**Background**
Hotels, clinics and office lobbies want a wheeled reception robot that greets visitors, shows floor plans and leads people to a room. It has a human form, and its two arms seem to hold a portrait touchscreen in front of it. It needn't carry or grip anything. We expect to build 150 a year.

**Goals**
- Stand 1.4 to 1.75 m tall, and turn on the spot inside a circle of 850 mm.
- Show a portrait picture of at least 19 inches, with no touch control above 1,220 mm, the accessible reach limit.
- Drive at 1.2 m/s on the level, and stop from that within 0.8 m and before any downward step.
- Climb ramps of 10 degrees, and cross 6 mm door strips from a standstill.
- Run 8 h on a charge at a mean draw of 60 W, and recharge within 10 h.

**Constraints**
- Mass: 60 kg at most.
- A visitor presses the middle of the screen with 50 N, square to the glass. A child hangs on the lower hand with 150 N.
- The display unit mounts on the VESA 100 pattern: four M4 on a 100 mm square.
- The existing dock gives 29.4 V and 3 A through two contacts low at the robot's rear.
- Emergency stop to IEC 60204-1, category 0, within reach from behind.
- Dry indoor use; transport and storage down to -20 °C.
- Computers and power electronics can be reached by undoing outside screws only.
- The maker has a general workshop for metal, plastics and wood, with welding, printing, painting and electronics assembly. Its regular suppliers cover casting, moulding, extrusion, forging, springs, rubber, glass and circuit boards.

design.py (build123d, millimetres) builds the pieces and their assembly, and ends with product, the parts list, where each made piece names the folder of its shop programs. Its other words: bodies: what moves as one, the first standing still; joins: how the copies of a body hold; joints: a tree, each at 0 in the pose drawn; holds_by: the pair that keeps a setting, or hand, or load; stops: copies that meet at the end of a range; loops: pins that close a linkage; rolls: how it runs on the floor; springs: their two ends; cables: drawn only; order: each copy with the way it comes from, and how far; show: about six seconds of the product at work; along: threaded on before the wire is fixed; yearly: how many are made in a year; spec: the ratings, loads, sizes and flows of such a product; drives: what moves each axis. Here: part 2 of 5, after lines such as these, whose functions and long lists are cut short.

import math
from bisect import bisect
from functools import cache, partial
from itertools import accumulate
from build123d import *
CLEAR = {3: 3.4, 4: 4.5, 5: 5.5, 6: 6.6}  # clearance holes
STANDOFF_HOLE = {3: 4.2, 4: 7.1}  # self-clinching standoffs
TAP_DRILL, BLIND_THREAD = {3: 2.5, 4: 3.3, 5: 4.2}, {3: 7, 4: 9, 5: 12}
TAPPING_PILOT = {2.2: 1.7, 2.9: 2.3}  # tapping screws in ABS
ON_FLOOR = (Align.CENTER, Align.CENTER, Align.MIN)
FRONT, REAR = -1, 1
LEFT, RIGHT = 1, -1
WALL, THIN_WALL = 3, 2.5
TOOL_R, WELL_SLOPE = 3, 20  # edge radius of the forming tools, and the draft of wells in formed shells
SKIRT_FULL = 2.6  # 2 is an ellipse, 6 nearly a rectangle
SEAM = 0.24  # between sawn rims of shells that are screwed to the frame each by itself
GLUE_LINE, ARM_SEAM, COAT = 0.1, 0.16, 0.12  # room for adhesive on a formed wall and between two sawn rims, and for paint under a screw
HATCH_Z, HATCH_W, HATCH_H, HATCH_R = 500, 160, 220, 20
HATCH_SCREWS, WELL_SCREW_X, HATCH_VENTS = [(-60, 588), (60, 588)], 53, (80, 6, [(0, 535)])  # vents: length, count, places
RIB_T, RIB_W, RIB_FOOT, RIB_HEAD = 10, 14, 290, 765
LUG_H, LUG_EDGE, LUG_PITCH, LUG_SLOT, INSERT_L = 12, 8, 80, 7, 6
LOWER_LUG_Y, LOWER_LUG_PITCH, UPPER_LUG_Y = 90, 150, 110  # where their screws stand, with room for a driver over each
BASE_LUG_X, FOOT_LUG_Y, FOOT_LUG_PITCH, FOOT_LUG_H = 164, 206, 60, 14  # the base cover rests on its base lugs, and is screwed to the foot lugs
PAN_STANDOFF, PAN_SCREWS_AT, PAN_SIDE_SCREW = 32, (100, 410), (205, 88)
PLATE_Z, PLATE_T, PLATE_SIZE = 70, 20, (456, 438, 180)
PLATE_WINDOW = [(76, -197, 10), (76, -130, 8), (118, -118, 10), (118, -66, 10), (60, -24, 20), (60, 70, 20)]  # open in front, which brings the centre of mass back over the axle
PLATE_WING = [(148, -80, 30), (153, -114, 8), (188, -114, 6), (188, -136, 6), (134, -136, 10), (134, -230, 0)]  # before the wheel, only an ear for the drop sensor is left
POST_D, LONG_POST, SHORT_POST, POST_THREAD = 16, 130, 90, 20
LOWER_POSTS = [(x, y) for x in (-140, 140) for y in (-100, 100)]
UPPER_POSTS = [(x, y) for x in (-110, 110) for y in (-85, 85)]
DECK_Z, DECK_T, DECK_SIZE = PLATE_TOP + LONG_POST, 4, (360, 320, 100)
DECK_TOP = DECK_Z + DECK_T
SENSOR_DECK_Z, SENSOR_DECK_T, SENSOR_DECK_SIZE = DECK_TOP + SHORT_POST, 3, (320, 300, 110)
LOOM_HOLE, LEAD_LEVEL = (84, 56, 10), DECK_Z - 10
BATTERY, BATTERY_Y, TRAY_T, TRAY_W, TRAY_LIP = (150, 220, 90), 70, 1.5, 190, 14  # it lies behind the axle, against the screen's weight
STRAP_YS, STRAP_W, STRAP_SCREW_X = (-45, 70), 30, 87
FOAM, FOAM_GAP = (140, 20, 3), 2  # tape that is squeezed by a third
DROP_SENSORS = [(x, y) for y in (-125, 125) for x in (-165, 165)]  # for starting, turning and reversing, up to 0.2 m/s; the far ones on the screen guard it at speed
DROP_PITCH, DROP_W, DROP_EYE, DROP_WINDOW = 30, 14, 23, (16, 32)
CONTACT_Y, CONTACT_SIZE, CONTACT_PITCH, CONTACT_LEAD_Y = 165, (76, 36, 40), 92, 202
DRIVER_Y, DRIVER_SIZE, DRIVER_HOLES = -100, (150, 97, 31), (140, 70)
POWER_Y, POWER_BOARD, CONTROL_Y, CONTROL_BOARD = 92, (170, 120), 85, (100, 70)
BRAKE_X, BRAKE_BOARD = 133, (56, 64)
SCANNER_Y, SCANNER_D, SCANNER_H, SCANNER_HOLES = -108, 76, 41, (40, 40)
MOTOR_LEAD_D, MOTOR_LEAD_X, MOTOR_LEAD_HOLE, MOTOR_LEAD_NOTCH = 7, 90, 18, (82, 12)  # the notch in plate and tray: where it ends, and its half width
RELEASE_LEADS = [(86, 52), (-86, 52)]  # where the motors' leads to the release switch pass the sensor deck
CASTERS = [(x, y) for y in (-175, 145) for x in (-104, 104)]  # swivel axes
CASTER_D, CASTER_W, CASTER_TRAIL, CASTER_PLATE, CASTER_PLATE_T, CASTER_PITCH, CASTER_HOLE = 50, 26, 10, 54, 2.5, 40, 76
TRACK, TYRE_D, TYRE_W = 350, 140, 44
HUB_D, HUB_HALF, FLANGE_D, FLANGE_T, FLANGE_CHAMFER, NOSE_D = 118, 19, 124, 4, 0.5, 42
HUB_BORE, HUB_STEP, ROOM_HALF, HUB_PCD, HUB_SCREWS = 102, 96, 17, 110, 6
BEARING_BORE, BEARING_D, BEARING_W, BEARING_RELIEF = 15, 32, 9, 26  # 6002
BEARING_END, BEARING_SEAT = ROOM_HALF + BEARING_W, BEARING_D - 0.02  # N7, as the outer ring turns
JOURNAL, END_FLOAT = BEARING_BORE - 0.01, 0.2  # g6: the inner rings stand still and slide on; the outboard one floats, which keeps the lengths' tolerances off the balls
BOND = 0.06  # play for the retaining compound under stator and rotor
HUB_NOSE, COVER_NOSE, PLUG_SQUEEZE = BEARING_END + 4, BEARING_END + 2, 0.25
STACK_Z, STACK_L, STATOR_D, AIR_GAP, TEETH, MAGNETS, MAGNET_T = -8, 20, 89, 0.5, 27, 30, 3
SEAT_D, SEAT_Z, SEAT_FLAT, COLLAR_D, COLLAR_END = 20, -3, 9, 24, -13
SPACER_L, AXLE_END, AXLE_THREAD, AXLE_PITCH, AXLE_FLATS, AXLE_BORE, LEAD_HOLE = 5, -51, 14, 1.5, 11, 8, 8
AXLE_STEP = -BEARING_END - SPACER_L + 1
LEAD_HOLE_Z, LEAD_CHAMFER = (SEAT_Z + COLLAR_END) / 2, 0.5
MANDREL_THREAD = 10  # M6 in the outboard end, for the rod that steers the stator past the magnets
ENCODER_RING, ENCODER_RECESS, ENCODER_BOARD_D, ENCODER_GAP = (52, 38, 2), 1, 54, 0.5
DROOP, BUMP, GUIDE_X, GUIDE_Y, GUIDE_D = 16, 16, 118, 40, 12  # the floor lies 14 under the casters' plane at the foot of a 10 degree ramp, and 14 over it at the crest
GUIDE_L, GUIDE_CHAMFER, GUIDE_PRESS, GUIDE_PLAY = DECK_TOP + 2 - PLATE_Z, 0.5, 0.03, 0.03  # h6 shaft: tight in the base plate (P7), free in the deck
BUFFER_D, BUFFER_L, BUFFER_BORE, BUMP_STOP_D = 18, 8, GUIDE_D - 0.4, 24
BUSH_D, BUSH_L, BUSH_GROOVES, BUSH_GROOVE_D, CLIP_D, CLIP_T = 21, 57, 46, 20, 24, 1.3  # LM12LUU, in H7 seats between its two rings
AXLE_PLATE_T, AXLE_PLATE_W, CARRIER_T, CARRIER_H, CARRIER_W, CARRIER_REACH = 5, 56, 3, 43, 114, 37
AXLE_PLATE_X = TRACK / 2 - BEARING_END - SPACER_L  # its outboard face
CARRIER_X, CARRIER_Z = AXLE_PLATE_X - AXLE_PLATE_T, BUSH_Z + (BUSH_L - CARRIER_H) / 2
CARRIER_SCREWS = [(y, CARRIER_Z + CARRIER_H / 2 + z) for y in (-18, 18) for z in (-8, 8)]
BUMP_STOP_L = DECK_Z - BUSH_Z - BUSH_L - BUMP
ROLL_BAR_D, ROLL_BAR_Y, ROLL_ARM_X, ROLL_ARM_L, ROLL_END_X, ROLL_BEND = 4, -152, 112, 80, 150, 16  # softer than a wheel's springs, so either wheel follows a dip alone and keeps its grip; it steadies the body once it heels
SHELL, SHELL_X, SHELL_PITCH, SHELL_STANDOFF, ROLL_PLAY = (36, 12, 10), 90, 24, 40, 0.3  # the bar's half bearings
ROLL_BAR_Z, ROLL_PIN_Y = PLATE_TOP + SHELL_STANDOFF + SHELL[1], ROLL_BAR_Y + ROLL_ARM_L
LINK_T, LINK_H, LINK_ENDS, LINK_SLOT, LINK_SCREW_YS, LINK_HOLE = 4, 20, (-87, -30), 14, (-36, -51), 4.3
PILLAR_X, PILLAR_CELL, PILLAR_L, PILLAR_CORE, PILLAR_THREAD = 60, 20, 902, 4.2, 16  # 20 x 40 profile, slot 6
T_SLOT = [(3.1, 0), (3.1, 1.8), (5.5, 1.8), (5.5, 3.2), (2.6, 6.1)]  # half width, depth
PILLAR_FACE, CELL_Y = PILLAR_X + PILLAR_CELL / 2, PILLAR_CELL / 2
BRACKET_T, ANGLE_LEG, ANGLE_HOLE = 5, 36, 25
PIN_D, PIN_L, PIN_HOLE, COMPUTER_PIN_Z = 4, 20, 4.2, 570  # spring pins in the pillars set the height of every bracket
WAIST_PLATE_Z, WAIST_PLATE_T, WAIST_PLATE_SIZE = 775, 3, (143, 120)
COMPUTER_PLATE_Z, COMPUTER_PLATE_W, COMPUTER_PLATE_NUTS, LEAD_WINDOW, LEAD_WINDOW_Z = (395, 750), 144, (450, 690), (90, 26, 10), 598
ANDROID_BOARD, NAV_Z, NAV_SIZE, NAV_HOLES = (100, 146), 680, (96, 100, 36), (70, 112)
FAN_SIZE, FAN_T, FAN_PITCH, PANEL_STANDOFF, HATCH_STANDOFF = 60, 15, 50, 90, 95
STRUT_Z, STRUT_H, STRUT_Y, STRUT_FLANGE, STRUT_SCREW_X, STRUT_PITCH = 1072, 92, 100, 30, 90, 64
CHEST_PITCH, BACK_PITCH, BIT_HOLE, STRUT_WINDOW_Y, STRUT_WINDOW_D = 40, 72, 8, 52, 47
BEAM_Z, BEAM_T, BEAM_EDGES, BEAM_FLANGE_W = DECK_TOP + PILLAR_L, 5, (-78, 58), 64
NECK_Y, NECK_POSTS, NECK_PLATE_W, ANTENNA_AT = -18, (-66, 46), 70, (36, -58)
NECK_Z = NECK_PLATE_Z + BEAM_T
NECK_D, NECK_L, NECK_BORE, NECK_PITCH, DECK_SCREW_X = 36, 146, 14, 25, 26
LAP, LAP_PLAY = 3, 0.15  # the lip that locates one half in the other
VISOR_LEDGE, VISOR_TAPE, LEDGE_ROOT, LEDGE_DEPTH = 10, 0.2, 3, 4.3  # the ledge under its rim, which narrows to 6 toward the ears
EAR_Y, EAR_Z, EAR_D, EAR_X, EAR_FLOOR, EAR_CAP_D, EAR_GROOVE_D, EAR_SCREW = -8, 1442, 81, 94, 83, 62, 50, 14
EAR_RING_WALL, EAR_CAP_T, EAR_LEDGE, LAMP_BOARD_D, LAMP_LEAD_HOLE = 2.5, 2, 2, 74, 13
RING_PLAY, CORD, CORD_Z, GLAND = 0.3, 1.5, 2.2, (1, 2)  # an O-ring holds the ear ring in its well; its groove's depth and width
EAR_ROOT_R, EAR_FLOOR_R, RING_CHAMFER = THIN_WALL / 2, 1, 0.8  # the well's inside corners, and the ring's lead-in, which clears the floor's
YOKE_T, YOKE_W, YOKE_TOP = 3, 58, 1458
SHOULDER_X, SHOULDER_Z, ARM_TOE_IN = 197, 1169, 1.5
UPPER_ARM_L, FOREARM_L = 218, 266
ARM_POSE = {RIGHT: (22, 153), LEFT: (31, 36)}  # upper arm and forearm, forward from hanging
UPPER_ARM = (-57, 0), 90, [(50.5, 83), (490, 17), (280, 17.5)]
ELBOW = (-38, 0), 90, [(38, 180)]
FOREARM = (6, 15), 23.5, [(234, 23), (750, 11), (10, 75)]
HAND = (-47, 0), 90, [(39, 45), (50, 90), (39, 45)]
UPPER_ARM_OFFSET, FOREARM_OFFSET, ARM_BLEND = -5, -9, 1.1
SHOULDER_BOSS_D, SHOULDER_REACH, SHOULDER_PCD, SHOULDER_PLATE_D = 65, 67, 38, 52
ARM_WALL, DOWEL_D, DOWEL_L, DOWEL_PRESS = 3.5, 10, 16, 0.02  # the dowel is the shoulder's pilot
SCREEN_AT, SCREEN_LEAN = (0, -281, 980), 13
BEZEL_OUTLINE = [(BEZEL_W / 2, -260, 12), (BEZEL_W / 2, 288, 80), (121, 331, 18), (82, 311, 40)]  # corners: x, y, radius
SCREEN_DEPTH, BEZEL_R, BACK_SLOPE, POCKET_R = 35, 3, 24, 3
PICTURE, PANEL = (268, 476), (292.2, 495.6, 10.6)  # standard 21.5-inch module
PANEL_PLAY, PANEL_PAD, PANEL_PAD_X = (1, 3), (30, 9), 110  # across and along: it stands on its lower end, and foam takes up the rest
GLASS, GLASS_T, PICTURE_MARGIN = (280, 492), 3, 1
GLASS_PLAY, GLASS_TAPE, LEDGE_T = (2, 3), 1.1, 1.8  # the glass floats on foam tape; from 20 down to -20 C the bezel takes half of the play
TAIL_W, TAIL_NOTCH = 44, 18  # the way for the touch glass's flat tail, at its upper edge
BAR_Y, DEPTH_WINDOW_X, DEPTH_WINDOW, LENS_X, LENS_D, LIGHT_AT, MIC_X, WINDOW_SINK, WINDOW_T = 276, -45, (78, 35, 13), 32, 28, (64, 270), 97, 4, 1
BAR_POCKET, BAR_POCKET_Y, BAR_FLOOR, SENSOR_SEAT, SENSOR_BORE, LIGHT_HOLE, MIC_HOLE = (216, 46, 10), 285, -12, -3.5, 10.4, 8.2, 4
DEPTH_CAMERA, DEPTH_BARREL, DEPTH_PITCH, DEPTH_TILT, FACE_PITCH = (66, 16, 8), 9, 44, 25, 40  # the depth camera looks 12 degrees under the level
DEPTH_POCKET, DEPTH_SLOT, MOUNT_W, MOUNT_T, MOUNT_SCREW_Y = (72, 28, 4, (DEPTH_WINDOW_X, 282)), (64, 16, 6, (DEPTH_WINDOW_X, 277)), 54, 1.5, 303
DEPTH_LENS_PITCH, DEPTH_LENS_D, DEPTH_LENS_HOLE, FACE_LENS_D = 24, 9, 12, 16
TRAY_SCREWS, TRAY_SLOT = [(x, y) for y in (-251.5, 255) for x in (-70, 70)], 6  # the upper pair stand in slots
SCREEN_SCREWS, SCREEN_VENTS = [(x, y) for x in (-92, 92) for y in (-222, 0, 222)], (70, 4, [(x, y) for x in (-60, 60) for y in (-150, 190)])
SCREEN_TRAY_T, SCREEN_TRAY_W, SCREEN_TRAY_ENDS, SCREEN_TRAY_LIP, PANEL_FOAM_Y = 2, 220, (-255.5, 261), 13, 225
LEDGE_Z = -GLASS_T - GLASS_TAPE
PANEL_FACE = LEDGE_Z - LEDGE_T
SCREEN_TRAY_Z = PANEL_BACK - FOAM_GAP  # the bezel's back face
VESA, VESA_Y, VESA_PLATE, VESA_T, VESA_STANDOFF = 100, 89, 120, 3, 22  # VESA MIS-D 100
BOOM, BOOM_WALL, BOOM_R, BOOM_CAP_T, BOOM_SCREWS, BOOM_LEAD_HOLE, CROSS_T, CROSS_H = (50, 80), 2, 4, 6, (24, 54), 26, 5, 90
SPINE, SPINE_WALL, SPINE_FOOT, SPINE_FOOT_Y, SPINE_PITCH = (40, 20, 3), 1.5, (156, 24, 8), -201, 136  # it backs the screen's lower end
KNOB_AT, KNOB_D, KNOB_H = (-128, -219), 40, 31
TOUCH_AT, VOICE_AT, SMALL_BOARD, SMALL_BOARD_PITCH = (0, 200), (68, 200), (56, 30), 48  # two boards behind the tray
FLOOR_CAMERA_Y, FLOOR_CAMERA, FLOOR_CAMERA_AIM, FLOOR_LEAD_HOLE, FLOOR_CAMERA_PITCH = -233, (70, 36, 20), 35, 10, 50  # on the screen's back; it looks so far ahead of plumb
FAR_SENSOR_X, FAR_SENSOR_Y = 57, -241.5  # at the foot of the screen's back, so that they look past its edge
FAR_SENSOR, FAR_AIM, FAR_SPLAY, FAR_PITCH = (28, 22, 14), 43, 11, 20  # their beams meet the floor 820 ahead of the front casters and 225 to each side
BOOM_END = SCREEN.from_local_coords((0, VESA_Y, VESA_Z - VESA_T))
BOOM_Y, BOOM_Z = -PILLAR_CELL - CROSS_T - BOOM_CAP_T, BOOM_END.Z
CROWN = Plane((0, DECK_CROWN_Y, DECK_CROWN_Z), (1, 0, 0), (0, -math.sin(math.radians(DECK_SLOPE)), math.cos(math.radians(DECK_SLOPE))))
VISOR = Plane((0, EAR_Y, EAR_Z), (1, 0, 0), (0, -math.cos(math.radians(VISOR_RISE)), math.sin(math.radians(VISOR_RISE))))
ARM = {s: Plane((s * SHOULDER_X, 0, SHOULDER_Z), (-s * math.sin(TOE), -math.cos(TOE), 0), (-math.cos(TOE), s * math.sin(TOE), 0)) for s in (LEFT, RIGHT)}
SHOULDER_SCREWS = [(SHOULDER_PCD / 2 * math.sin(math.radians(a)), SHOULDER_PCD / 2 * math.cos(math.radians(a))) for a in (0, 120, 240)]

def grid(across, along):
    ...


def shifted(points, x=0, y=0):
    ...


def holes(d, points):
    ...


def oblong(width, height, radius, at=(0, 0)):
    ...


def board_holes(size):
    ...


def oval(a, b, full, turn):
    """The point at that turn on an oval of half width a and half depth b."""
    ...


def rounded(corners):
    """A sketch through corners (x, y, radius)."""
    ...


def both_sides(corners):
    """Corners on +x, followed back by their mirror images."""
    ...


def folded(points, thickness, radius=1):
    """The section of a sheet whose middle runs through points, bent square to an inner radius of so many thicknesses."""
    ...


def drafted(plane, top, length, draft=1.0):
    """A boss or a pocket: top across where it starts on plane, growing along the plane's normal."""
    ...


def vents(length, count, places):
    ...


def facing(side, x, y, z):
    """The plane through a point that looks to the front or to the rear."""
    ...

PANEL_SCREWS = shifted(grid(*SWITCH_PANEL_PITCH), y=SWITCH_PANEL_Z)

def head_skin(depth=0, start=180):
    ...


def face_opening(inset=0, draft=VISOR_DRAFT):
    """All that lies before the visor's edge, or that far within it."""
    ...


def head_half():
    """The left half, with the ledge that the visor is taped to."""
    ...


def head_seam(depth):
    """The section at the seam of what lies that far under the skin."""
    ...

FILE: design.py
def make_head_left():
    root = head_seam(THIN_WALL)
    tip = Pos(-LAP, 0, 0) * scale(root, 1.001, about=(0, NECK_Y, EAR_Z), mode=Mode.PRIVATE)
    with BuildPart() as head:
        add(head_half())
        with BuildPart():  # the lip along the seam, with draft inside
            extrude(head_seam(THIN_WALL / 2 + LAP_PLAY), LAP, dir=(-1, 0, 0))
            loft([root, tip], ruled=True, mode=Mode.SUBTRACT)
            split(bisect_by=CROWN.offset(1))
            add(face_opening(-LEDGE_ROOT - 1), mode=Mode.SUBTRACT)
    return head.part


def make_head_right():
    with BuildPart() as head:
        add(mirror(head_half(), Plane.YZ, mode=Mode.PRIVATE))
        with BuildPart(mode=Mode.SUBTRACT):  # the rebate for the left half's lip
            extrude(head_seam(THIN_WALL / 2), LAP + 2 * LAP_PLAY, dir=(-1, 0, 0))
            add(face_opening(-LEDGE_ROOT - 0.5), mode=Mode.SUBTRACT)
    return head.part


def make_visor():
    with BuildPart() as visor:
        add(VISOR.to_local_coords(head_skin(0, 135)))
        add(VISOR.to_local_coords(face_opening()), mode=Mode.INTERSECT)
        add(VISOR.to_local_coords(head_skin(THIN_WALL, 135)), mode=Mode.SUBTRACT)
    return visor.part


def turned(outline):
    """A round piece about z, from its half section (radius, z)."""
    with BuildPart() as piece:
        with BuildSketch(Plane.XZ):
            Polygon(*outline, align=None)
        revolve(axis=Axis.Z)
    return piece.part


EAR_H = EAR_X - EAR_FLOOR


def make_ear_ring():
    r, seat = EAR_D / 2, EAR_H - EAR_CAP_T
    with BuildPart() as ear:
        add(turned([(r - EAR_RING_WALL, 0), (r - RING_CHAMFER, 0), (r, RING_CHAMFER), (r, EAR_H - 1.5), (r - 1.5, EAR_H), (EAR_CAP_D / 2, EAR_H), (EAR_CAP_D / 2, seat),
                    (EAR_CAP_D / 2 - EAR_LEDGE, seat), (EAR_CAP_D / 2 - EAR_LEDGE, seat - EAR_LEDGE), (r - EAR_RING_WALL, seat - EAR_LEDGE)]))
        with BuildSketch(Plane.XZ), Locations((r, CORD_Z)):
            Rectangle(2 * GLAND[0], GLAND[1])
        revolve(axis=Axis.Z, mode=Mode.SUBTRACT)
    return ear.part


def make_ear_cap():
    r = EAR_CAP_D / 2 - 0.1
    with BuildPart() as cap:
        add(turned([(0, 0), (r, 0), (r, EAR_CAP_T), (EAR_GROOVE_D / 2, EAR_CAP_T), (EAR_GROOVE_D / 2 - 2, EAR_CAP_T + 1.2), (0, EAR_CAP_T + 1.2)]))
    return cap.part


# ---------------------------------------------------------------- arms

def way(angle):
    """A unit step in the arm's plane, that many degrees forward from hanging."""
    return Vector(math.sin(math.radians(angle)), -math.cos(math.radians(angle)))


def spindle(profile, start, angle, up, depth):
    """Half of a round limb, on the side up of the arm's plane."""
    at, heading, arcs = profile
    at, edges = Vector(at) + way(heading) * depth, []
    for radius, sweep in arcs:
        centre = at + way(heading) * (radius - depth)
        edges.append(Edge.make_three_point_arc(*[centre - way(heading - turn) * (radius - depth) for turn in (0, sweep / 2, sweep)]))
        at, heading = edges[-1] @ 1, heading - sweep
    corners = [at, Vector(at.X, 0), Vector((edges[0] @ 0).X, 0), edges[0] @ 0]
    edges += [Edge.make_line(a, b) for a, b in zip(corners, corners[1:]) if (a - b).length > 1e-4]
    return Plane(start, way(angle), (0, 0, up)).location * Solid.revolve(Face(Wire(edges)), 180, Axis.X)


def arm_joints(side):
    upper, fore = ARM_POSE[side]
    elbow = way(upper) * UPPER_ARM_L
    return elbow, elbow + way(fore) * FOREARM_L


def shoulder_boss(plane, depth):
    boss = drafted(plane.offset(depth), SHOULDER_BOSS_D - 2 * depth, 45, 3)
    return boss.fillet(TOOL_R + ARM_WALL - depth, boss.edges().filter_by(GeomType.CIRCLE).sort_by(SortBy.RADIUS)[:1])


def limbs(side):
    """Profile, start and angle of the upper arm and of the forearm."""
    (upper, fore), (elbow, _) = ARM_POSE[side], arm_joints(side)
    return (UPPER_ARM, way(upper + 90) * UPPER_ARM_OFFSET, upper), (FOREARM, elbow + way(fore + 90) * FOREARM_OFFSET, fore)


@cache
def arm_skin(side, inner, depth=0):
    """The outer or the inner half of an arm, as one solid: upper arm, elbow, forearm and hand."""
    (upper, fore), (elbow, hand), up = ARM_POSE[side], arm_joints(side), side if inner else -side
    with BuildPart() as arm:
        add(spindle(*limbs(side)[0], up, depth))
        add(spindle(ELBOW, elbow, (upper + fore) / 2 + 90 * (side == RIGHT), up, depth))
        add(spindle(*limbs(side)[1], up, depth))
        add(spindle(HAND, hand, fore, up, depth))
        if inner:
            add(shoulder_boss(Plane((0, 0, up * SHOULDER_REACH), way(upper), (0, 0, -up)), depth))
    return arm.part


def girth(profile):
    """How far along a limb it is thickest, and its radius there."""
    at, heading, arcs = profile
    for radius, sweep in arcs:
        centre = Vector(at) + way(heading) * radius
        if sweep >= heading:
            return centre.X, centre.Y + radius
        at, heading = centre - way(heading - sweep) * radius, heading - sweep


def arm_rib(profile):
    """A ring that is bonded into both halves where the limb is thickest, and sets one on the other."""
    d = 2 * (girth(profile)[1] - ARM_WALL) - BOND
    return sleeve(d, d - 2 * RIB_T, RIB_T)


def make_upper_arm_rib():
    return arm_rib(UPPER_ARM)


def make_forearm_rib():
    return arm_rib(FOREARM)


def rib_place(side, limb):
    profile, start, angle = limbs(side)[limb]
    return ARM[side].location * Plane(start + way(angle) * (girth(profile)[0] - RIB_T / 2), z_dir=way(angle)).location


def shoulder_floor(side):
    return Plane((0, 0, side * SHOULDER_REACH), (side, 0, 0), (0, 0, side))


def arm_half(side, inner):
    with BuildPart() as half:
        add(arm_skin(side, inner))
        fillet(half.edges().filter_by(GeomType.BSPLINE), ARM_BLEND)
        add(arm_skin(side, inner, ARM_WALL), mode=Mode.SUBTRACT)
        Box(1000, 1000, ARM_SEAM, mode=Mode.SUBTRACT)
        if inner:
            with Locations(shoulder_floor(side)):
                Hole(DOWEL_D / 2 + 0.1, ARM_WALL)
                with Locations(*SHOULDER_SCREWS):
                    Hole(CLEAR[5] / 2, ARM_WALL)
    return half.part


def make_right_arm_outer():
    return arm_half(RIGHT, False)


def make_right_arm_inner():
    return arm_half(RIGHT, True)


def make_left_arm_outer():
    return arm_half(LEFT, False)


def make_left_arm_inner():
    return arm_half(LEFT, True)


def make_shoulder_plate():
    """It lies inside the shoulder's boss, and clamps its whole floor to the beam."""
    with BuildPart() as plate:
        Cylinder(SHOULDER_PLATE_D / 2, BEAM_T, align=ON_FLOOR)
        Hole((DOWEL_D - DOWEL_PRESS) / 2)
        with Locations(*SHOULDER_SCREWS):
            Hole(2.5)  # M5
    return plate.part


# ---------------------------------------------------------------- screen

def bezel_outline():
    return rounded(both_sides(BEZEL_OUTLINE))


DEPTH_EYE = Location((DEPTH_WINDOW_X, BAR_Y, -WINDOW_SINK / 2), (DEPTH_TILT, 0, 0))
DEPTH_BACK = -DEPTH_BARREL - DEPTH_CAMERA[2]
MOUNT_SCREWS = [(DEPTH_WINDOW_X + side * DEPTH_PITCH / 2, MOUNT_SCREW_Y) for side in (-1, 1)]
MICS = [(-MIC_X, BAR_Y), (MIC_X, BAR_Y)]
FACE_SCREWS = [(LENS_X + x, BAR_Y) for x in (-FACE_PITCH / 2, FACE_PITCH / 2)]
FLOOR_CAMERA_SCREWS = [(side * FLOOR_CAMERA_PITCH / 2, FLOOR_CAMERA_Y) for side in (-1, 1)]
FAR_SENSORS = [Location((side * FAR_SENSOR_X, FAR_SENSOR_Y), side * FAR_SPLAY) for side in (-1, 1)]
FAR_SCREWS = [tuple((at * Pos(side * FAR_PITCH / 2, 0)).position)[:2] for at in FAR_SENSORS for side in (-1, 1)]
SCREEN_LEADS = [(-FAR_SENSOR_X, FAR_SENSOR_Y), (0, FLOOR_CAMERA_Y), (FAR_SENSOR_X, FAR_SENSOR_Y)]
VESA_SCREWS = shifted(grid(VESA, VESA), y=VESA_Y) + [(side * SPINE_PITCH / 2, SPINE_FOOT_Y) for side in (-1, 1)]
SMALL_BOARD_SCREWS = [(x + side * SMALL_BOARD_PITCH / 2, y) for x, y in (TOUCH_AT, VOICE_AT) for side in (-1, 1)]
BEZEL_PILOTS = [(TAPPING_PILOT[2.9], TRAY_SCREWS, SCREEN_TRAY_Z, 9), (TAPPING_PILOT[2.2], MOUNT_SCREWS + FACE_SCREWS, BAR_FLOOR, 6)]  # size, places, top, depth
PANEL_ROOM = (PANEL[0] + PANEL_PLAY[0]) / 2, -PANEL[1] / 2, PANEL[1] / 2 + PANEL_PLAY[1]  # half width, lower and upper end
WINDOW = PICTURE[0] + 2 * PICTURE_MARGIN, PICTURE[1] + 2 * PICTURE_MARGIN, POCKET_R
GLASS_POCKET = GLASS[0] + GLASS_PLAY[0], GLASS[1] + GLASS_PLAY[1], POCKET_R


def bezel_recesses():
    return {"depth window": oblong(*DEPTH_WINDOW, (DEPTH_WINDOW_X, BAR_Y)), "lens window": holes(LENS_D, [(LENS_X, BAR_Y)])}


def bezel_pockets():
    """What is cut from behind, and how far."""
    return {"sensor bar": (oblong(*BAR_POCKET, (0, BAR_POCKET_Y)), BAR_FLOOR), "depth camera": (oblong(*DEPTH_POCKET), PANEL_FACE), "its lenses": (oblong(*DEPTH_SLOT), SENSOR_SEAT),
            "face camera's lens": (holes(FACE_LENS_D + 1, [(LENS_X, BAR_Y)]), SENSOR_SEAT), "sensor's seat": (holes(SENSOR_BORE, [*MICS, LIGHT_AT]), SENSOR_SEAT),
            "way for the glass's tail": (oblong(TAIL_W, TAIL_NOTCH, 4, (0, PANEL_ROOM[2] - 0.5 - TAIL_NOTCH / 2)), SENSOR_SEAT)}


def make_bezel():
    half, low, high = PANEL_ROOM
    with BuildPart() as bezel:
        extrude(bezel_outline(), amount=SCREEN_TRAY_Z, dir=(0, 0, 1))
        fillet(bezel.faces().sort_by(Axis.Z)[-1].edges(), BEZEL_R)
        with BuildSketch():
            RectangleRounded(*GLASS_POCKET)
        extrude(amount=LEDGE_Z, mode=Mode.SUBTRACT)
        with BuildSketch():
            add(list(bezel_recesses().values()))
        extrude(amount=-WINDOW_SINK, mode=Mode.SUBTRACT)
        with BuildSketch():
            RectangleRounded(*WINDOW)
            add([holes(LIGHT_HOLE, [LIGHT_AT]), holes(MIC_HOLE, MICS)])
        extrude(amount=SCREEN_TRAY_Z, mode=Mode.SUBTRACT)
        with BuildSketch(Plane.XY.offset(PANEL_FACE)), Locations((0, (low + high) / 2)):
            Rectangle(2 * half, high - low)
            with GridLocations(2 * (half - POCKET_R), high - low, 2, 2):
                Circle(POCKET_R)  # reliefs for the panel's corners
        extrude(amount=SCREEN_TRAY_Z, mode=Mode.SUBTRACT)
        for shape, floor in bezel_pockets().values():
            with BuildSketch(Plane.XY.offset(floor)):
                add(shape)
            extrude(amount=SCREEN_TRAY_Z, mode=Mode.SUBTRACT)
        for d, points, top, depth in BEZEL_PILOTS:
            with Locations(*[(x, y, top) for x, y in points]):
                Hole(d / 2, depth)
    return bezel.part


def screen_back_skin(depth=0, past=0):
    """It runs on by past at its rim."""
    slope = math.radians(BACK_SLOPE)
    with BuildPart() as body:
        with BuildSketch(Plane.XY.offset(SCREEN_TRAY_Z + past)):
            add(bezel_outline())
            if depth:
                offset(amount=past * math.tan(slope) - depth / math.cos(slope))
        extrude(amount=SCREEN_DEPTH + SCREEN_TRAY_Z + past - depth, dir=(0, 0, -1), taper=BACK_SLOPE)
        fillet(body.faces().sort_by(Axis.Z)[0].edges(), TOOL_R + 1 - depth)
    return body.part


SCREEN_BACK_HOLES = [(4, SCREEN_SCREWS), (CLEAR[3], [KNOB_AT, *FLOOR_CAMERA_SCREWS, *FAR_SCREWS]), (FLOOR_LEAD_HOLE, SCREEN_LEADS + VESA_SCREWS), (BOOM_LEAD_HOLE, [(0, VESA_Y)])]


def make_screen_back():
    with BuildPart() as back:
        add(screen_back_skin())
        add(screen_back_skin(THIN_WALL), mode=Mode.SUBTRACT)
        split(bisect_by=Plane.XY.offset(SCREEN_TRAY_Z - SEAM / 2), keep=Keep.BOTTOM)
        with BuildSketch():
            add([vents(*SCREEN_VENTS), *[holes(d, points) for d, points in SCREEN_BACK_HOLES]])
        extrude(amount=-SCREEN_DEPTH, mode=Mode.SUBTRACT)
    return back.part


def make_camera_mount():
    """One leg lies on the sensor bar's floor, the other behind the depth camera."""
    t, tilt = MOUNT_T, math.radians(DEPTH_TILT)
    toe, heel = ((DEPTH_EYE * Pos(0, -DEPTH_CAMERA[1] / 2, DEPTH_BACK - depth)).position for depth in (0, t))
    bend, end = toe.Y + (BAR_FLOOR - toe.Z) / math.tan(tilt), MOUNT_SCREW_Y + 4
    with BuildPart() as mount:
        with BuildSketch(Plane.YZ.offset(DEPTH_WINDOW_X)):
            add(rounded([(toe.Y, toe.Z, 0), (bend, BAR_FLOOR, 2 * t), (end, BAR_FLOOR, 0), (end, BAR_FLOOR - t, 0), (bend + t * math.tan(tilt / 2), BAR_FLOOR - t, t), (heel.Y, heel.Z, 0)]))
        extrude(amount=MOUNT_W / 2, both=True)
        with Locations(*MOUNT_SCREWS):
            Hole(1.25)
        with Locations(DEPTH_EYE), GridLocations(DEPTH_PITCH, 0, 2, 1):
            Hole(CLEAR[3] / 2)
    return mount.part


def make_knob():
    with BuildPart() as knob:
        with Locations((0, 0, KNOB_H - KNOB_D / 2)):
            Sphere(KNOB_D / 2)
        split(bisect_by=Plane.XY)
        with Locations(Plane.XY.reverse()):
            Hole(1.2, 12)
    return knob.part


def make_depth_window():
    with BuildPart() as window:
        with BuildSketch():
            RectangleRounded(DEPTH_WINDOW[0] - 0.6, DEPTH_WINDOW[1] - 0.6, DEPTH_WINDOW[2] - 0.3)
            with GridLocations(DEPTH_LENS_PITCH, 0, 3, 1):
                Circle(DEPTH_LENS_HOLE / 2, mode=Mode.SUBTRACT)
        extrude(amount=WINDOW_T)
    return window.part


def make_lens_window():
    with BuildPart() as window:
        Cylinder(LENS_D / 2 - 0.3, WINDOW_T, align=ON_FLOOR)
        Hole(FACE_LENS_D / 2 + 0.5)
    return window.part

def make_screen_tray():
    (low, high), t = SCREEN_TRAY_ENDS, SCREEN_TRAY_T
    x = (SCREEN_TRAY_W - t) / 2
    with BuildPart() as tray:
        with BuildSketch(Plane.XZ.offset(-high)):
            add(folded([(-x, -SCREEN_TRAY_LIP), (-x, -t / 2), (x, -t / 2), (x, -SCREEN_TRAY_LIP)], t))
        extrude(amount=high - low)
        with BuildSketch():
            for d, points in ((CLEAR[3], TRAY_SCREWS[:2]), (STANDOFF_HOLE[3], SMALL_BOARD_SCREWS + SCREEN_SCREWS), (STANDOFF_HOLE[4], VESA_SCREWS), (BOOM_LEAD_HOLE, [(0, VESA_Y)])):
                add(holes(d, points))
            with Locations(*TRAY_SCREWS[2:]):
                SlotOverall(TRAY_SLOT, CLEAR[3], rotation=90)
            with Locations((0, high)):
                RectangleRounded(TAIL_W + 4, 34, 3)
            with Locations((0, (low + high) / 2)), GridLocations(SCREEN_TRAY_W, high - low, 2, 2):
                RectangleRounded(50, 40, 4)
            with Locations((0, -95)):
                RectangleRounded(130, 150, 20)
        extrude(amount=-SCREEN_TRAY_LIP, mode=Mode.SUBTRACT)
    return tray.part


def make_vesa_plate():
    with BuildPart() as plate:
        with BuildSketch():
            RectangleRounded(VESA_PLATE, VESA_PLATE, 10)
            Circle(BOOM_LEAD_HOLE / 2, mode=Mode.SUBTRACT)
            with GridLocations(VESA, VESA, 2, 2):
                Circle(CLEAR[4] / 2, mode=Mode.SUBTRACT)
        extrude(amount=VESA_T)
    return plate.part


BOOM_L = BOOM_Y - BOOM_END.Y


def make_boom():
    with BuildPart() as boom:
        with BuildSketch():
            RectangleRounded(*BOOM, BOOM_R)
            RectangleRounded(BOOM[0] - 2 * BOOM_WALL, BOOM[1] - 2 * BOOM_WALL, BOOM_R - BOOM_WALL, mode=Mode.SUBTRACT)
        extrude(amount=BOOM_L + BOOM[1])
        split(bisect_by=Plane.XY.offset(BOOM_L).rotated((-SCREEN_LEAN, 0, 0)), keep=Keep.BOTTOM)
    return boom.part


SPINE_END = SPINE_FOOT_Y - SPINE_FOOT[1] / 2
SPINE_L = VESA_Y - BOOM[1] / 2 / math.cos(math.radians(SCREEN_LEAN)) + SPINE[1] / 2 * math.tan(math.radians(SCREEN_LEAN)) - SPINE_END


def make_spine():
    """It runs down from the boom's underside, over the VESA plate, to its foot."""
    width, depth, radius = SPINE
    with BuildPart() as spine:
        with BuildSketch():
            RectangleRounded(*SPINE)
            RectangleRounded(width - 2 * SPINE_WALL, depth - 2 * SPINE_WALL, radius - SPINE_WALL, mode=Mode.SUBTRACT)
        extrude(amount=SPINE_L + depth)
        split(bisect_by=Plane.XY.offset(SPINE_L).rotated((SCREEN_LEAN, 0, 0)), keep=Keep.BOTTOM)
    return spine.part


def make_spine_foot():
    with BuildPart() as foot:
        with BuildSketch():
            RectangleRounded(*SPINE_FOOT)
            with GridLocations(SPINE_PITCH, 0, 2, 1):
                Circle(CLEAR[5] / 2, mode=Mode.SUBTRACT)  # wide, for the weldment's tolerance
        extrude(amount=VESA_T)
    return foot.part


def make_boom_cap():
    with BuildPart() as cap:
        with BuildSketch():
            RectangleRounded(*BOOM, BOOM_R)
            Circle(BOOM_LEAD_HOLE / 2, mode=Mode.SUBTRACT)
            with GridLocations(*BOOM_SCREWS, 2, 2):
                Circle(3, mode=Mode.SUBTRACT)  # M6
        extrude(amount=BOOM_CAP_T)
    return cap.part


def make_cross_plate():
    with BuildPart() as plate:
        with BuildSketch():
            RectangleRounded(2 * PILLAR_FACE, CROSS_H, 6)
            Circle(BOOM_LEAD_HOLE / 2, mode=Mode.SUBTRACT)
            with GridLocations(*BOOM_SCREWS, 2, 2):
                Circle(CLEAR[6] / 2, mode=Mode.SUBTRACT)
            with GridLocations(2 * PILLAR_X, STRUT_PITCH, 2, 2):
                Circle(CLEAR[5] / 2, mode=Mode.SUBTRACT)
            with GridLocations(2 * PILLAR_X, 0, 2, 1):
                Circle(PIN_HOLE / 2, mode=Mode.SUBTRACT)
        extrude(amount=CROSS_T)
    return plate.part


# ---------------------------------------------------------------- chassis and mast

GUIDES = grid(2 * GUIDE_X, 2 * GUIDE_Y)
PILLAR_ENDS = grid(2 * PILLAR_X, PILLAR_CELL)
ANGLE_SCREWS = grid(2 * (PILLAR_FACE + ANGLE_HOLE), PILLAR_CELL)
CASTER_SCREWS = [p for x, y in CASTERS for p in shifted(grid(CASTER_PITCH, CASTER_PITCH), x, y)]
STRAP_SCREWS = [(x, BATTERY_Y + y) for y in STRAP_YS for x in (-STRAP_SCREW_X, STRAP_SCREW_X)]
DROP_SCREWS = [(x + side * DROP_PITCH / 2, y) for x, y in DROP_SENSORS for side in (-1, 1)]
CONTACT_SCREWS = [(side * CONTACT_PITCH / 2, CONTACT_Y) for side in (-1, 1)]
PAN_SCREWS = grid(*PAN_SCREWS_AT) + [(side * PAN_SIDE_SCREW[0], PAN_SIDE_SCREW[1]) for side in (LEFT, RIGHT)]
BASE_SCREWS = grid(FOOT_LUG_PITCH, 2 * FOOT_LUG_Y)
LOWER_SCREWS, UPPER_SCREWS = ([(x * pitch / 2, side * y) for side in (REAR, FRONT) for x in (-1, 1)] for y, pitch in ((LOWER_LUG_Y, LOWER_LUG_PITCH), (UPPER_LUG_Y, LUG_PITCH)))
DRIVER_SCREWS = shifted(grid(*DRIVER_HOLES), y=DRIVER_Y)
POWER_SCREWS = shifted(board_holes(POWER_BOARD), y=POWER_Y)
BRAKE_SCREWS = [p for side in (LEFT, RIGHT) for p in shifted(board_holes(BRAKE_BOARD), side * BRAKE_X)]
CONTROL_SCREWS = shifted(board_holes(CONTROL_BOARD), y=CONTROL_Y)
MOTOR_LEADS = [(side * MOTOR_LEAD_X, 0) for side in (LEFT, RIGHT)]
SCANNER_SCREWS = shifted(grid(*SCANNER_HOLES), y=SCANNER_Y)
SHELL_SCREWS = shifted(grid(2 * SHELL_X, SHELL_PITCH), y=ROLL_BAR_Y)
PLATE_THREADS = [(5, CASTER_SCREWS, 0), (4, CONTACT_SCREWS + PAN_SCREWS, 0), (3, DROP_SCREWS, 0), (5, STRAP_SCREWS, PLATE_T), (4, SHELL_SCREWS + BASE_SCREWS, PLATE_T)]  # size, places, face


def make_base_plate():
    half, neck, (notch_x, notch_w) = TYRE_D / 2 + 5, 22, MOTOR_LEAD_NOTCH
    with BuildPart() as plate:
        with BuildSketch() as outline:
            RectangleRounded(*PLATE_SIZE)
            notch = [(AXLE_PLATE_X + 4, AXLE_PLATE_W / 2 + 3, 3), (CARRIER_X - 3, AXLE_PLATE_W / 2 + 3, 2), (CARRIER_X - 3, neck, 2), (GUIDE_X, neck, 8), (notch_x, notch_w, 6)]
            bay = [(PLATE_SIZE[0], half, 0), (AXLE_PLATE_X + 4, half, 10), *notch, *[(x, -y, r) for x, y, r in notch[::-1]], *PLATE_WING, (PLATE_SIZE[0], *PLATE_WING[-1][1:])]
            for side in (LEFT, RIGHT):
                add(rounded([(side * x, y, r) for x, y, r in bay]), mode=Mode.SUBTRACT)
                for x, y, _ in (bay[0], PLATE_WING[-1]):
                    fillet(outline.vertices().sort_by_distance((side * x, y, 0))[0], 5)
            add(rounded(both_sides(PLATE_WINDOW)), mode=Mode.SUBTRACT)
            for d, points in ((CLEAR[6], LOWER_POSTS), (GUIDE_D - GUIDE_PRESS, GUIDES), (10, [(0, CONTACT_LEAD_Y), *DROP_SENSORS])):
                add(holes(d, points), mode=Mode.SUBTRACT)
        extrude(amount=PLATE_T)
        for size, points, z in PLATE_THREADS:
            with Locations(*[Plane((x, y, z), z_dir=(0, 0, 1 if z else -1)) for x, y in points]):
                Hole(size / 2, BLIND_THREAD[size])
                Hole(TAP_DRILL[size] / 2, BLIND_THREAD[size] + 3)
    return plate.part


def make_drive_deck():
    with BuildPart() as deck:
        with BuildSketch():
            RectangleRounded(*DECK_SIZE)
            RectangleRounded(*LOOM_HOLE, mode=Mode.SUBTRACT)
            for d, points in ((CLEAR[6], LOWER_POSTS + UPPER_POSTS), (GUIDE_D + GUIDE_PLAY, GUIDES), (CLEAR[5], PILLAR_ENDS), (4, DRIVER_SCREWS),
                              (STANDOFF_HOLE[3], POWER_SCREWS + BRAKE_SCREWS), (MOTOR_LEAD_HOLE, MOTOR_LEADS)):
                add(holes(d, points), mode=Mode.SUBTRACT)
        extrude(amount=DECK_T)
    return deck.part


def mast_openings(skirt_screws):
    """What a deck needs to slide down the mast, rest on its angles, pass the loom and carry the skirt."""
    with BuildSketch() as openings:
        RectangleRounded(*LOOM_HOLE)
        with GridLocations(2 * PILLAR_X, 0, 2, 1):
            RectangleRounded(PILLAR_CELL + 1, 2 * PILLAR_CELL + 1, 1)
        with Locations(*ANGLE_SCREWS):
            Circle(CLEAR[5] / 2)
        with Locations(*skirt_screws):
            SlotOverall(LUG_SLOT, CLEAR[4], rotation=90)
    return openings.sketch


def make_sensor_deck():
    with BuildPart() as deck:
        with BuildSketch():
            RectangleRounded(*SENSOR_DECK_SIZE)
            add(mast_openings(LOWER_SCREWS), mode=Mode.SUBTRACT)
            for d, points in ((CLEAR[6], UPPER_POSTS), (CLEAR[3], SCANNER_SCREWS), (STANDOFF_HOLE[3], CONTROL_SCREWS), (MOTOR_LEAD_HOLE, RELEASE_LEADS)):
                add(holes(d, points), mode=Mode.SUBTRACT)
        extrude(amount=SENSOR_DECK_T)
    return deck.part


def make_waist_plate():
    with BuildPart() as plate:
        with BuildSketch():
            with BuildLine():
                for turn in range(-15, 345, 30):
                    ThreePointArc([oval(*WAIST_PLATE_SIZE, SKIRT_FULL, turn + k) for k in (0, 15, 30)])
            make_face()
            add(mast_openings(UPPER_SCREWS), mode=Mode.SUBTRACT)
        extrude(amount=WAIST_PLATE_T)
    return plate.part


def tapped_rod(d, length):
    """A rod with an M6 thread in each end."""
    with BuildPart() as rod:
        Cylinder(d / 2, length, align=ON_FLOOR)
        chamfer(rod.edges().filter_by(GeomType.CIRCLE), 0.5)
        with Locations(Plane.XY.offset(length), Plane.XY.reverse()):
            Hole(3, POST_THREAD)
            Hole(2.5, POST_THREAD + 4)
    return rod.part


def make_long_post():
    return tapped_rod(POST_D, LONG_POST)


def make_short_post():
    return tapped_rod(POST_D, SHORT_POST)


def make_battery_tray():
    y = (BATTERY[1] + TRAY_T + 1) / 2
    with BuildPart() as tray:
        with BuildSketch(Plane.YZ):
            add(folded([(-y - TRAY_T, TRAY_LIP), (-y - TRAY_T, TRAY_T / 2), (y + TRAY_T, TRAY_T / 2), (y + TRAY_T, TRAY_LIP)], TRAY_T))
        extrude(amount=TRAY_W / 2, both=True)
        with Locations(*shifted(STRAP_SCREWS, y=-BATTERY_Y)):
            Hole(CLEAR[5] / 2)
        with BuildSketch(), Locations((0, -BATTERY_Y)), GridLocations(TRAY_W, 0, 2, 1):
            RectangleRounded(TRAY_W - 2 * MOTOR_LEAD_NOTCH[0], 2 * MOTOR_LEAD_NOTCH[1], 4)
        extrude(amount=TRAY_T, mode=Mode.SUBTRACT)
    return tray.part


def make_battery_strap():
    x, low, top = BATTERY[0] / 2 + 2 * TRAY_T - 0.5, TRAY_T / 2, BATTERY[2] + FOAM_GAP + TRAY_T / 2
    with BuildPart() as strap:
        with BuildSketch(Plane.XZ):
            add(folded([(-TRAY_W / 2, low), (-x, low), (-x, top), (x, top), (x, low), (TRAY_W / 2, low)], TRAY_T))
        extrude(amount=STRAP_W / 2, both=True)
        with GridLocations(2 * STRAP_SCREW_X, 0, 2, 1):
            Hole(CLEAR[5] / 2)
    return strap.part


def pillar_section():
    with BuildSketch() as section:
        RectangleRounded(PILLAR_CELL, 2 * PILLAR_CELL, 1.5)
        slot = rounded([(x, depth, 0) for x, depth in T_SLOT] + [(-x, depth, 0) for x, depth in T_SLOT[::-1]])
        with Locations(*[Location((side * CELL_Y, y), 90 * side) for side in (-1, 1) for y in (-CELL_Y, CELL_Y)], Location((0, -PILLAR_CELL)), Location((0, PILLAR_CELL), 180)):
            add(slot, mode=Mode.SUBTRACT)
        RectangleRounded(9, 7, 2, mode=Mode.SUBTRACT)
        with GridLocations(0, PILLAR_CELL, 1, 2):
            Circle(PILLAR_CORE / 2, mode=Mode.SUBTRACT)
    return section.sketch


ANGLE_ZS = (SENSOR_DECK_Z, WAIST_PLATE_Z)
FLANK_PIN_ZS = [*(z - ANGLE_HOLE for z in ANGLE_ZS), STRUT_Z]
END_PINS = [(REAR, COMPUTER_PIN_Z), (FRONT, round(BOOM_Z, 1))]


def make_pillar():
    with BuildPart() as pillar:
        extrude(pillar_section(), amount=PILLAR_L)
        with Locations(Plane.XY.offset(PILLAR_L), Plane.XY.reverse()), GridLocations(0, PILLAR_CELL, 1, 2):
            Hole(2.5, PILLAR_THREAD)  # M5
        with Locations(Plane.YZ), Locations(*[(0, z - DECK_TOP) for z in FLANK_PIN_ZS]):
            Hole(PIN_D / 2)
        with Locations(*[facing(side, 0, side * PILLAR_CELL, z - DECK_TOP) for side, z in END_PINS]):
            Hole(PIN_D / 2, PILLAR_CELL - 2)
    return pillar.part


def make_mast_angle():
    with BuildPart() as angle:
        with BuildSketch(Plane.XZ):
            add(folded([(BRACKET_T / 2, -ANGLE_LEG), (BRACKET_T / 2, -BRACKET_T / 2), (ANGLE_LEG, -BRACKET_T / 2)], BRACKET_T))
        extrude(amount=PILLAR_CELL, both=True)
        with Locations((ANGLE_HOLE, 0, 0)), GridLocations(0, PILLAR_CELL, 1, 2):
            Hole(2.5, BRACKET_T)  # M5
        with Locations(Plane.YZ), Locations((0, -ANGLE_HOLE)):
            Hole(PIN_HOLE / 2)
            with GridLocations(PILLAR_CELL, 0, 2, 1):
                Hole(CLEAR[5] / 2)
    return angle.part


ANDROID_SCREWS = shifted(board_holes(ANDROID_BOARD), y=HATCH_Z)
NAV_SCREWS = shifted(grid(*NAV_HOLES), y=NAV_Z)
FAN_SCREWS = shifted(grid(FAN_PITCH, FAN_PITCH), y=HATCH_Z)
COMPUTER_NUTS = [(x, z) for z in COMPUTER_PLATE_NUTS for x in (-PILLAR_X, PILLAR_X)]


def make_computer_plate():
    """It lies flat: y is the height."""
    low, high = COMPUTER_PLATE_Z
    with BuildPart() as plate:
        with BuildSketch():
            with Locations((0, (low + high) / 2)):
                RectangleRounded(COMPUTER_PLATE_W, high - low, 6)
            with Locations((0, LEAD_WINDOW_Z)):
                RectangleRounded(*LEAD_WINDOW, mode=Mode.SUBTRACT)
            for d, points in ((CLEAR[5], COMPUTER_NUTS), (PIN_HOLE, [(-PILLAR_X, COMPUTER_PIN_Z), (PILLAR_X, COMPUTER_PIN_Z)]), (STANDOFF_HOLE[3], ANDROID_SCREWS),
                              (4, NAV_SCREWS + FAN_SCREWS + HATCH_SCREWS + PANEL_SCREWS), (FAN_SIZE - 4, [(0, HATCH_Z)])):
                add(holes(d, points), mode=Mode.SUBTRACT)
        extrude(amount=BRACKET_T)
    return plate.part


def make_chest_strut():
    """A channel on the side of a pillar: the chest and the back are screwed to its flanges. The driver reaches the chest's screws through the rear one."""
    t, y = BRACKET_T, STRUT_Y - BRACKET_T / 2
    with BuildPart() as strut:
        with BuildSketch():
            add(folded([(STRUT_FLANGE, -y), (t / 2, -y), (t / 2, y), (STRUT_FLANGE, y)], t, 1.5))
        extrude(amount=STRUT_H / 2, both=True)
        with BuildSketch(Plane.YZ):
            add(holes(CLEAR[5], [(-CELL_Y, -STRUT_PITCH / 2), (-CELL_Y, STRUT_PITCH / 2)]))
            add(holes(STRUT_WINDOW_D, [(-STRUT_WINDOW_Y, 0), (STRUT_WINDOW_Y, 0)]))
            Circle(PIN_HOLE / 2)
        extrude(amount=t, mode=Mode.SUBTRACT)
        for side, d, pitch in ((FRONT, CLEAR[4], CHEST_PITCH), (REAR, BIT_HOLE, CHEST_PITCH), (REAR, 4, BACK_PITCH)):
            with Locations(*[facing(side, STRUT_SCREW_X - PILLAR_FACE, side * STRUT_Y, z * pitch / 2) for z in (-1, 1)]):
                Hole(d / 2, t)
    return strut.part


def shoulder_face(side):
    """The outer face of the beam's flange: x across it, y up, z toward the arm."""
    return Plane(ARM[side].from_local_coords((0, 0, side * SHOULDER_REACH)), ARM[side].x_dir * -side, ARM[side].z_dir * -side)


def make_shoulder_beam():
    t, w, drop = BEAM_T, BEAM_FLANGE_W / 2, SHOULDER_Z - BEAM_Z
    face = {side: Plane(shoulder_face(side).origin - Vector(0, 0, BEAM_Z), shoulder_face(side).x_dir, shoulder_face(side).z_dir) for side in (LEFT, RIGHT)}
    root = sorted((face[LEFT].from_local_coords((x, 0, -4 * t)) for x in (-w, w)), key=lambda p: p.Y)
    with BuildPart() as beam:
        with BuildSketch():
            add(rounded(both_sides([(PILLAR_X, BEAM_EDGES[0], 20), (root[0].X, root[0].Y, 0), (root[1].X, root[1].Y, 0), (PILLAR_FACE, BEAM_EDGES[1], 20)])))
            add(holes(CLEAR[5], PILLAR_ENDS), mode=Mode.SUBTRACT)
            add(holes(CLEAR[6], [(0, y) for y in NECK_POSTS]), mode=Mode.SUBTRACT)
            add(holes(6, [ANTENNA_AT]), mode=Mode.SUBTRACT)
            add(holes(BOOM_LEAD_HOLE, [(0, NECK_Y / 2)]), mode=Mode.SUBTRACT)
        extrude(amount=t)
        for side in (LEFT, RIGHT):
            with BuildSketch(Plane(face[side].origin, face[side].z_dir, -face[side].x_dir)):
                add(folded([(-4 * t, t / 2 - drop), (-t / 2, t / 2 - drop), (-t / 2, 0)], t))
            extrude(amount=w, both=True)
            with BuildSketch(face[side]):
                Circle(w)
            extrude(amount=-t)
            with Locations(face[side]):
                Hole(DOWEL_D / 2 + 0.15, t)
                with Locations(*SHOULDER_SCREWS):
                    Hole(CLEAR[5] / 2, t)
    return beam.part


NECK_SCREWS = [(0, NECK_Y + side * NECK_PITCH / 2) for side in (-1, 1)]
DECK_SCREWS = [(side * DECK_SCREW_X, NECK_Y) for side in (-1, 1)]


def make_neck_plate():
    with BuildPart() as plate:
        with BuildSketch():
            with Locations((0, sum(NECK_POSTS) / 2)):
                RectangleRounded(NECK_PLATE_W, NECK_POSTS[1] - NECK_POSTS[0] + 22, 20)
            for d, points in ((CLEAR[6], [(0, y) for y in NECK_POSTS]), (CLEAR[4], NECK_SCREWS), (4, DECK_SCREWS), (NECK_BORE, [(0, NECK_Y)])):
                add(holes(d, points), mode=Mode.SUBTRACT)
        extrude(amount=BEAM_T)
    return plate.part


def make_neck_post():
    with BuildPart() as post:
        Cylinder(NECK_D / 2, NECK_L, align=ON_FLOOR)
        chamfer(post.edges().filter_by(GeomType.CIRCLE), 0.5)
        Hole(NECK_BORE / 2)
        with Locations(Plane.XY.offset(NECK_L), Plane.XY.reverse()), GridLocations(0, NECK_PITCH, 1, 2):
            Hole(2, 12)  # M4
            Hole(1.65, 15)
    return post.part


YOKE_Z = NECK_Z + NECK_L


def make_head_yoke():
    t, x = YOKE_T, EAR_FLOOR - THIN_WALL - YOKE_T / 2
    with BuildPart() as yoke:
        with BuildSketch(Plane.XZ.offset(-EAR_Y)):
            add(folded([(-x, YOKE_TOP - YOKE_Z), (-x, t / 2), (x, t / 2), (x, YOKE_TOP - YOKE_Z)], t))
        extrude(amount=YOKE_W / 2, both=True)
        with Locations((0, NECK_Y)):
            Hole(NECK_BORE / 2)
        with Locations(*NECK_SCREWS):
            Hole(CLEAR[4] / 2)
        with Locations(Plane.YZ), Locations((EAR_Y, EAR_Z - YOKE_Z)):
            Hole(LAMP_LEAD_HOLE / 2)
            with GridLocations(2 * EAR_SCREW, 0, 2, 1):
                Hole(1.5)  # M3
    return yoke.part


# ---------------------------------------------------------------- hub motor and suspension

HUB_FACE = HUB_HALF + FLANGE_T
RING_Z, RING_L = STACK_Z - 2, STACK_L + 4
HUB_OUTSIDE = [(HUB_D / 2 - 0.5, -HUB_HALF), (HUB_D / 2, 0.5 - HUB_HALF), (HUB_D / 2, HUB_HALF), (FLANGE_D / 2, HUB_HALF), (FLANGE_D / 2, HUB_FACE - FLANGE_CHAMFER)]
HUB_FRONT = [HUB_OUTSIDE[-1], (FLANGE_D / 2 - FLANGE_CHAMFER, HUB_FACE), (NOSE_D / 2 + 3, HUB_FACE), (NOSE_D / 2, HUB_FACE + 3), (NOSE_D / 2, HUB_NOSE - 1), (NOSE_D / 2 - 1, HUB_NOSE)]
HUB_INSIDE = [(HUB_BORE / 2 + 0.5, -HUB_HALF), (HUB_BORE / 2, 0.5 - HUB_HALF), (HUB_BORE / 2, RING_Z + RING_L), (HUB_STEP / 2, RING_Z + RING_L), (HUB_STEP / 2, ROOM_HALF),
              (BEARING_SEAT / 2 + 0.5, ROOM_HALF), (BEARING_SEAT / 2, ROOM_HALF + 0.5), (BEARING_SEAT / 2, BEARING_END), (BEARING_RELIEF / 2, BEARING_END)]
SPIGOT_R = HUB_BORE / 2 - 0.02
COVER_OUTSIDE = [(SPIGOT_R - 0.5, -ROOM_HALF), (SPIGOT_R, -ROOM_HALF - 0.5), (SPIGOT_R, -HUB_HALF), (FLANGE_D / 2, -HUB_HALF), (FLANGE_D / 2, FLANGE_CHAMFER - HUB_FACE)]
COVER_BACK = [COVER_OUTSIDE[-1], (FLANGE_D / 2 - FLANGE_CHAMFER, -HUB_FACE), (NOSE_D / 2 + 2, -HUB_FACE), (NOSE_D / 2, -HUB_FACE - 2), (NOSE_D / 2, 1 - COVER_NOSE), (NOSE_D / 2 - 1, -COVER_NOSE)]
RECESS_R, RECESS_Z = (ENCODER_RING[0] + BOND) / 2, -ROOM_HALF - ENCODER_RECESS  # centres the encoder ring on the bearing
COVER_INSIDE = [(RECESS_R + 0.3, -ROOM_HALF), (RECESS_R, -ROOM_HALF - 0.3), (RECESS_R, RECESS_Z), (BEARING_SEAT / 2 + 0.5, RECESS_Z), (BEARING_SEAT / 2, RECESS_Z - 0.5),
                (BEARING_SEAT / 2, -BEARING_END), (BEARING_RELIEF / 2, -BEARING_END)]
AXLE_INBOARD = [(AXLE_THREAD / 2 - 1, AXLE_END), (AXLE_THREAD / 2, AXLE_END + 1), (AXLE_THREAD / 2, AXLE_STEP), (JOURNAL / 2, AXLE_STEP + 0.5), (JOURNAL / 2, -ROOM_HALF),
                (SEAT_D / 2 - 0.3, -ROOM_HALF), (SEAT_D / 2, 0.3 - ROOM_HALF), (SEAT_D / 2, COLLAR_END), (COLLAR_D / 2, COLLAR_END), (COLLAR_D / 2, SEAT_Z)]
SEAT_END = ROOM_HALF - END_FLOAT
AXLE_OUTBOARD = [(JOURNAL / 2 - 0.5, BEARING_END), (JOURNAL / 2, BEARING_END - 0.5), (JOURNAL / 2, SEAT_END), (SEAT_D / 2 - 0.5, SEAT_END), (SEAT_D / 2, SEAT_END - 0.5),
                 (SEAT_D / 2, SEAT_Z), (COLLAR_D / 2, SEAT_Z)]
HUB_THREAD, AXLE_BORE_END = 10, SEAT_Z - 1


def make_hub():
    """Its nose is open, under a plug: the stator's guide rod passes there, and a worn bearing is pushed out."""
    with BuildPart() as hub:
        add(turned([*HUB_OUTSIDE, *HUB_FRONT[1:], (BEARING_RELIEF / 2, HUB_NOSE), *HUB_INSIDE[::-1]]))
        with Locations(Plane.XY.reverse().offset(HUB_HALF)), PolarLocations(HUB_PCD / 2, HUB_SCREWS):
            Hole(2, HUB_THREAD)  # M4
            Hole(1.65, HUB_THREAD + 3)
    return hub.part


def make_hub_cover():
    with BuildPart() as cover:
        add(turned([*COVER_OUTSIDE, *COVER_BACK[1:], (BEARING_RELIEF / 2, -COVER_NOSE), *COVER_INSIDE[::-1]]))
        with PolarLocations(HUB_PCD / 2, HUB_SCREWS):
            Hole(CLEAR[4] / 2)
    return cover.part


def make_axle():
    with BuildPart() as axle:
        add(turned([(AXLE_BORE / 2, AXLE_END), *AXLE_INBOARD, *AXLE_OUTBOARD[-2::-1], (0, BEARING_END), (0, AXLE_BORE_END), (AXLE_BORE / 2, AXLE_BORE_END)]))
        with Locations((0, 0, AXLE_END)), GridLocations(0, AXLE_FLATS + 4, 1, 2):
            Box(20, 4, AXLE_STEP - AXLE_END, align=ON_FLOOR, mode=Mode.SUBTRACT)  # flats that hold it in the axle plate
        with Locations((0, SEAT_FLAT + 2, SEAT_Z + 1)):
            Box(20, 4, 30, align=ON_FLOOR, mode=Mode.SUBTRACT)  # flat that keys the stator
        with Locations(Plane.YZ.offset(COLLAR_D / 2)), Locations((0, LEAD_HOLE_Z)):
            CounterSinkHole(LEAD_HOLE / 2, LEAD_HOLE / 2 + LEAD_CHAMFER, COLLAR_D / 2, 90)
        with Locations((0, 0, BEARING_END)):
            Hole(3, MANDREL_THREAD)
            Hole(2.5, MANDREL_THREAD + 4)
    return axle.part


def sleeve(outer, inner, length):
    with BuildPart() as piece:
        Cylinder(outer / 2, length, align=ON_FLOOR)
        Hole(inner / 2)
    return piece.part


def make_axle_spacer():
    return sleeve(SEAT_D, BEARING_BORE + 0.2, SPACER_L)


def make_axle_plate():
    """It lies flat, with the axle at the origin. Its slot is open below: with the nut slack, the wheel drops out."""
    w, top = AXLE_PLATE_W / 2, CARRIER_Z + CARRIER_H - 2 * CARRIER_T - TYRE_D / 2
    with BuildPart() as plate:
        with BuildSketch():
            add(rounded(both_sides([(22, -14, 6), (w, 20, 20), (w, top, 5)])))
            with BuildSketch(mode=Mode.SUBTRACT):
                Circle(AXLE_THREAD / 2 + 0.15)
                Rectangle(AXLE_FLATS + 0.3, 20, mode=Mode.INTERSECT)
                Rectangle(AXLE_FLATS + 0.3, 20, align=(Align.CENTER, Align.MAX))
            add(holes(CLEAR[5], shifted(CARRIER_SCREWS, y=-TYRE_D / 2)), mode=Mode.SUBTRACT)
        extrude(amount=AXLE_PLATE_T)
    return plate.part


def make_carrier():
    t = CARRIER_T
    with BuildPart() as carrier:
        with BuildSketch(Plane.XZ):
            add(folded([(-CARRIER_REACH, t / 2), (-t / 2, t / 2), (-t / 2, CARRIER_H - t / 2), (-CARRIER_REACH, CARRIER_H - t / 2)], t))
        extrude(amount=CARRIER_W / 2, both=True)
        with Locations((GUIDE_X - CARRIER_X, 0)), GridLocations(0, 2 * GUIDE_Y, 1, 2):
            Hole(BUSH_D / 2)
        with Locations(Plane.YZ), Locations(*shifted(CARRIER_SCREWS, y=-CARRIER_Z)):
            Hole(CLEAR[5] / 2, t)
        with Locations(Plane.YZ), Locations(*[(end * y, ROLL_BAR_Z - CARRIER_Z) for end in (-1, 1) for y in LINK_SCREW_YS]):
            Hole(2, t)  # M4 at both ends, as it serves on either side
    return carrier.part


def make_roll_bar():
    half = [(ROLL_END_X, ROLL_ARM_L), (ROLL_ARM_X, ROLL_ARM_L), (ROLL_ARM_X, 0)]
    with BuildPart() as bar:
        with BuildLine():
            FilletPolyline(*half, *[(-x, y) for x, y in half[::-1]], radius=ROLL_BEND)
        with BuildSketch(Plane(half[0], z_dir=(1, 0, 0))):
            Circle(ROLL_BAR_D / 2)
        sweep()
    return bar.part

def make_bar_shell():
    """It lies flat, with the bar's axis along z."""
    width, height, thickness = SHELL
    with BuildPart() as shell:
        with BuildSketch():
            Rectangle(width, height, align=(Align.CENTER, Align.MIN))
            Circle((ROLL_BAR_D + ROLL_PLAY) / 2, mode=Mode.SUBTRACT)
        extrude(amount=thickness / 2, both=True)
        with Locations(Plane.XZ), GridLocations(SHELL_PITCH, 0, 2, 1):
            Hole(CLEAR[4] / 2)
    return shell.part


def make_bar_link():
    """It lies flat: x runs along the robot."""
    front, rear = LINK_ENDS
    with BuildPart() as link:
        with BuildSketch():
            add(oblong(rear - front, LINK_H, 6, ((front + rear) / 2, 0)))
            add(holes(LINK_HOLE, [(y, 0) for y in LINK_SCREW_YS]), mode=Mode.SUBTRACT)
            with Locations((ROLL_PIN_Y - 1, 0)):
                SlotOverall(LINK_SLOT, ROLL_BAR_D + ROLL_PLAY, mode=Mode.SUBTRACT)
        extrude(amount=LINK_T / 2, both=True)
    return link.part


def make_guide():
    with BuildPart() as guide:
        Cylinder(GUIDE_D / 2, GUIDE_L, align=ON_FLOOR)
        chamfer(guide.edges().filter_by(GeomType.CIRCLE), GUIDE_CHAMFER)
    return guide.part


def make_buffer():
    return sleeve(BUFFER_D, BUFFER_BORE, BUFFER_L)


def make_bump_stop():
    return sleeve(BUMP_STOP_D, BUFFER_BORE, BUMP_STOP_L)
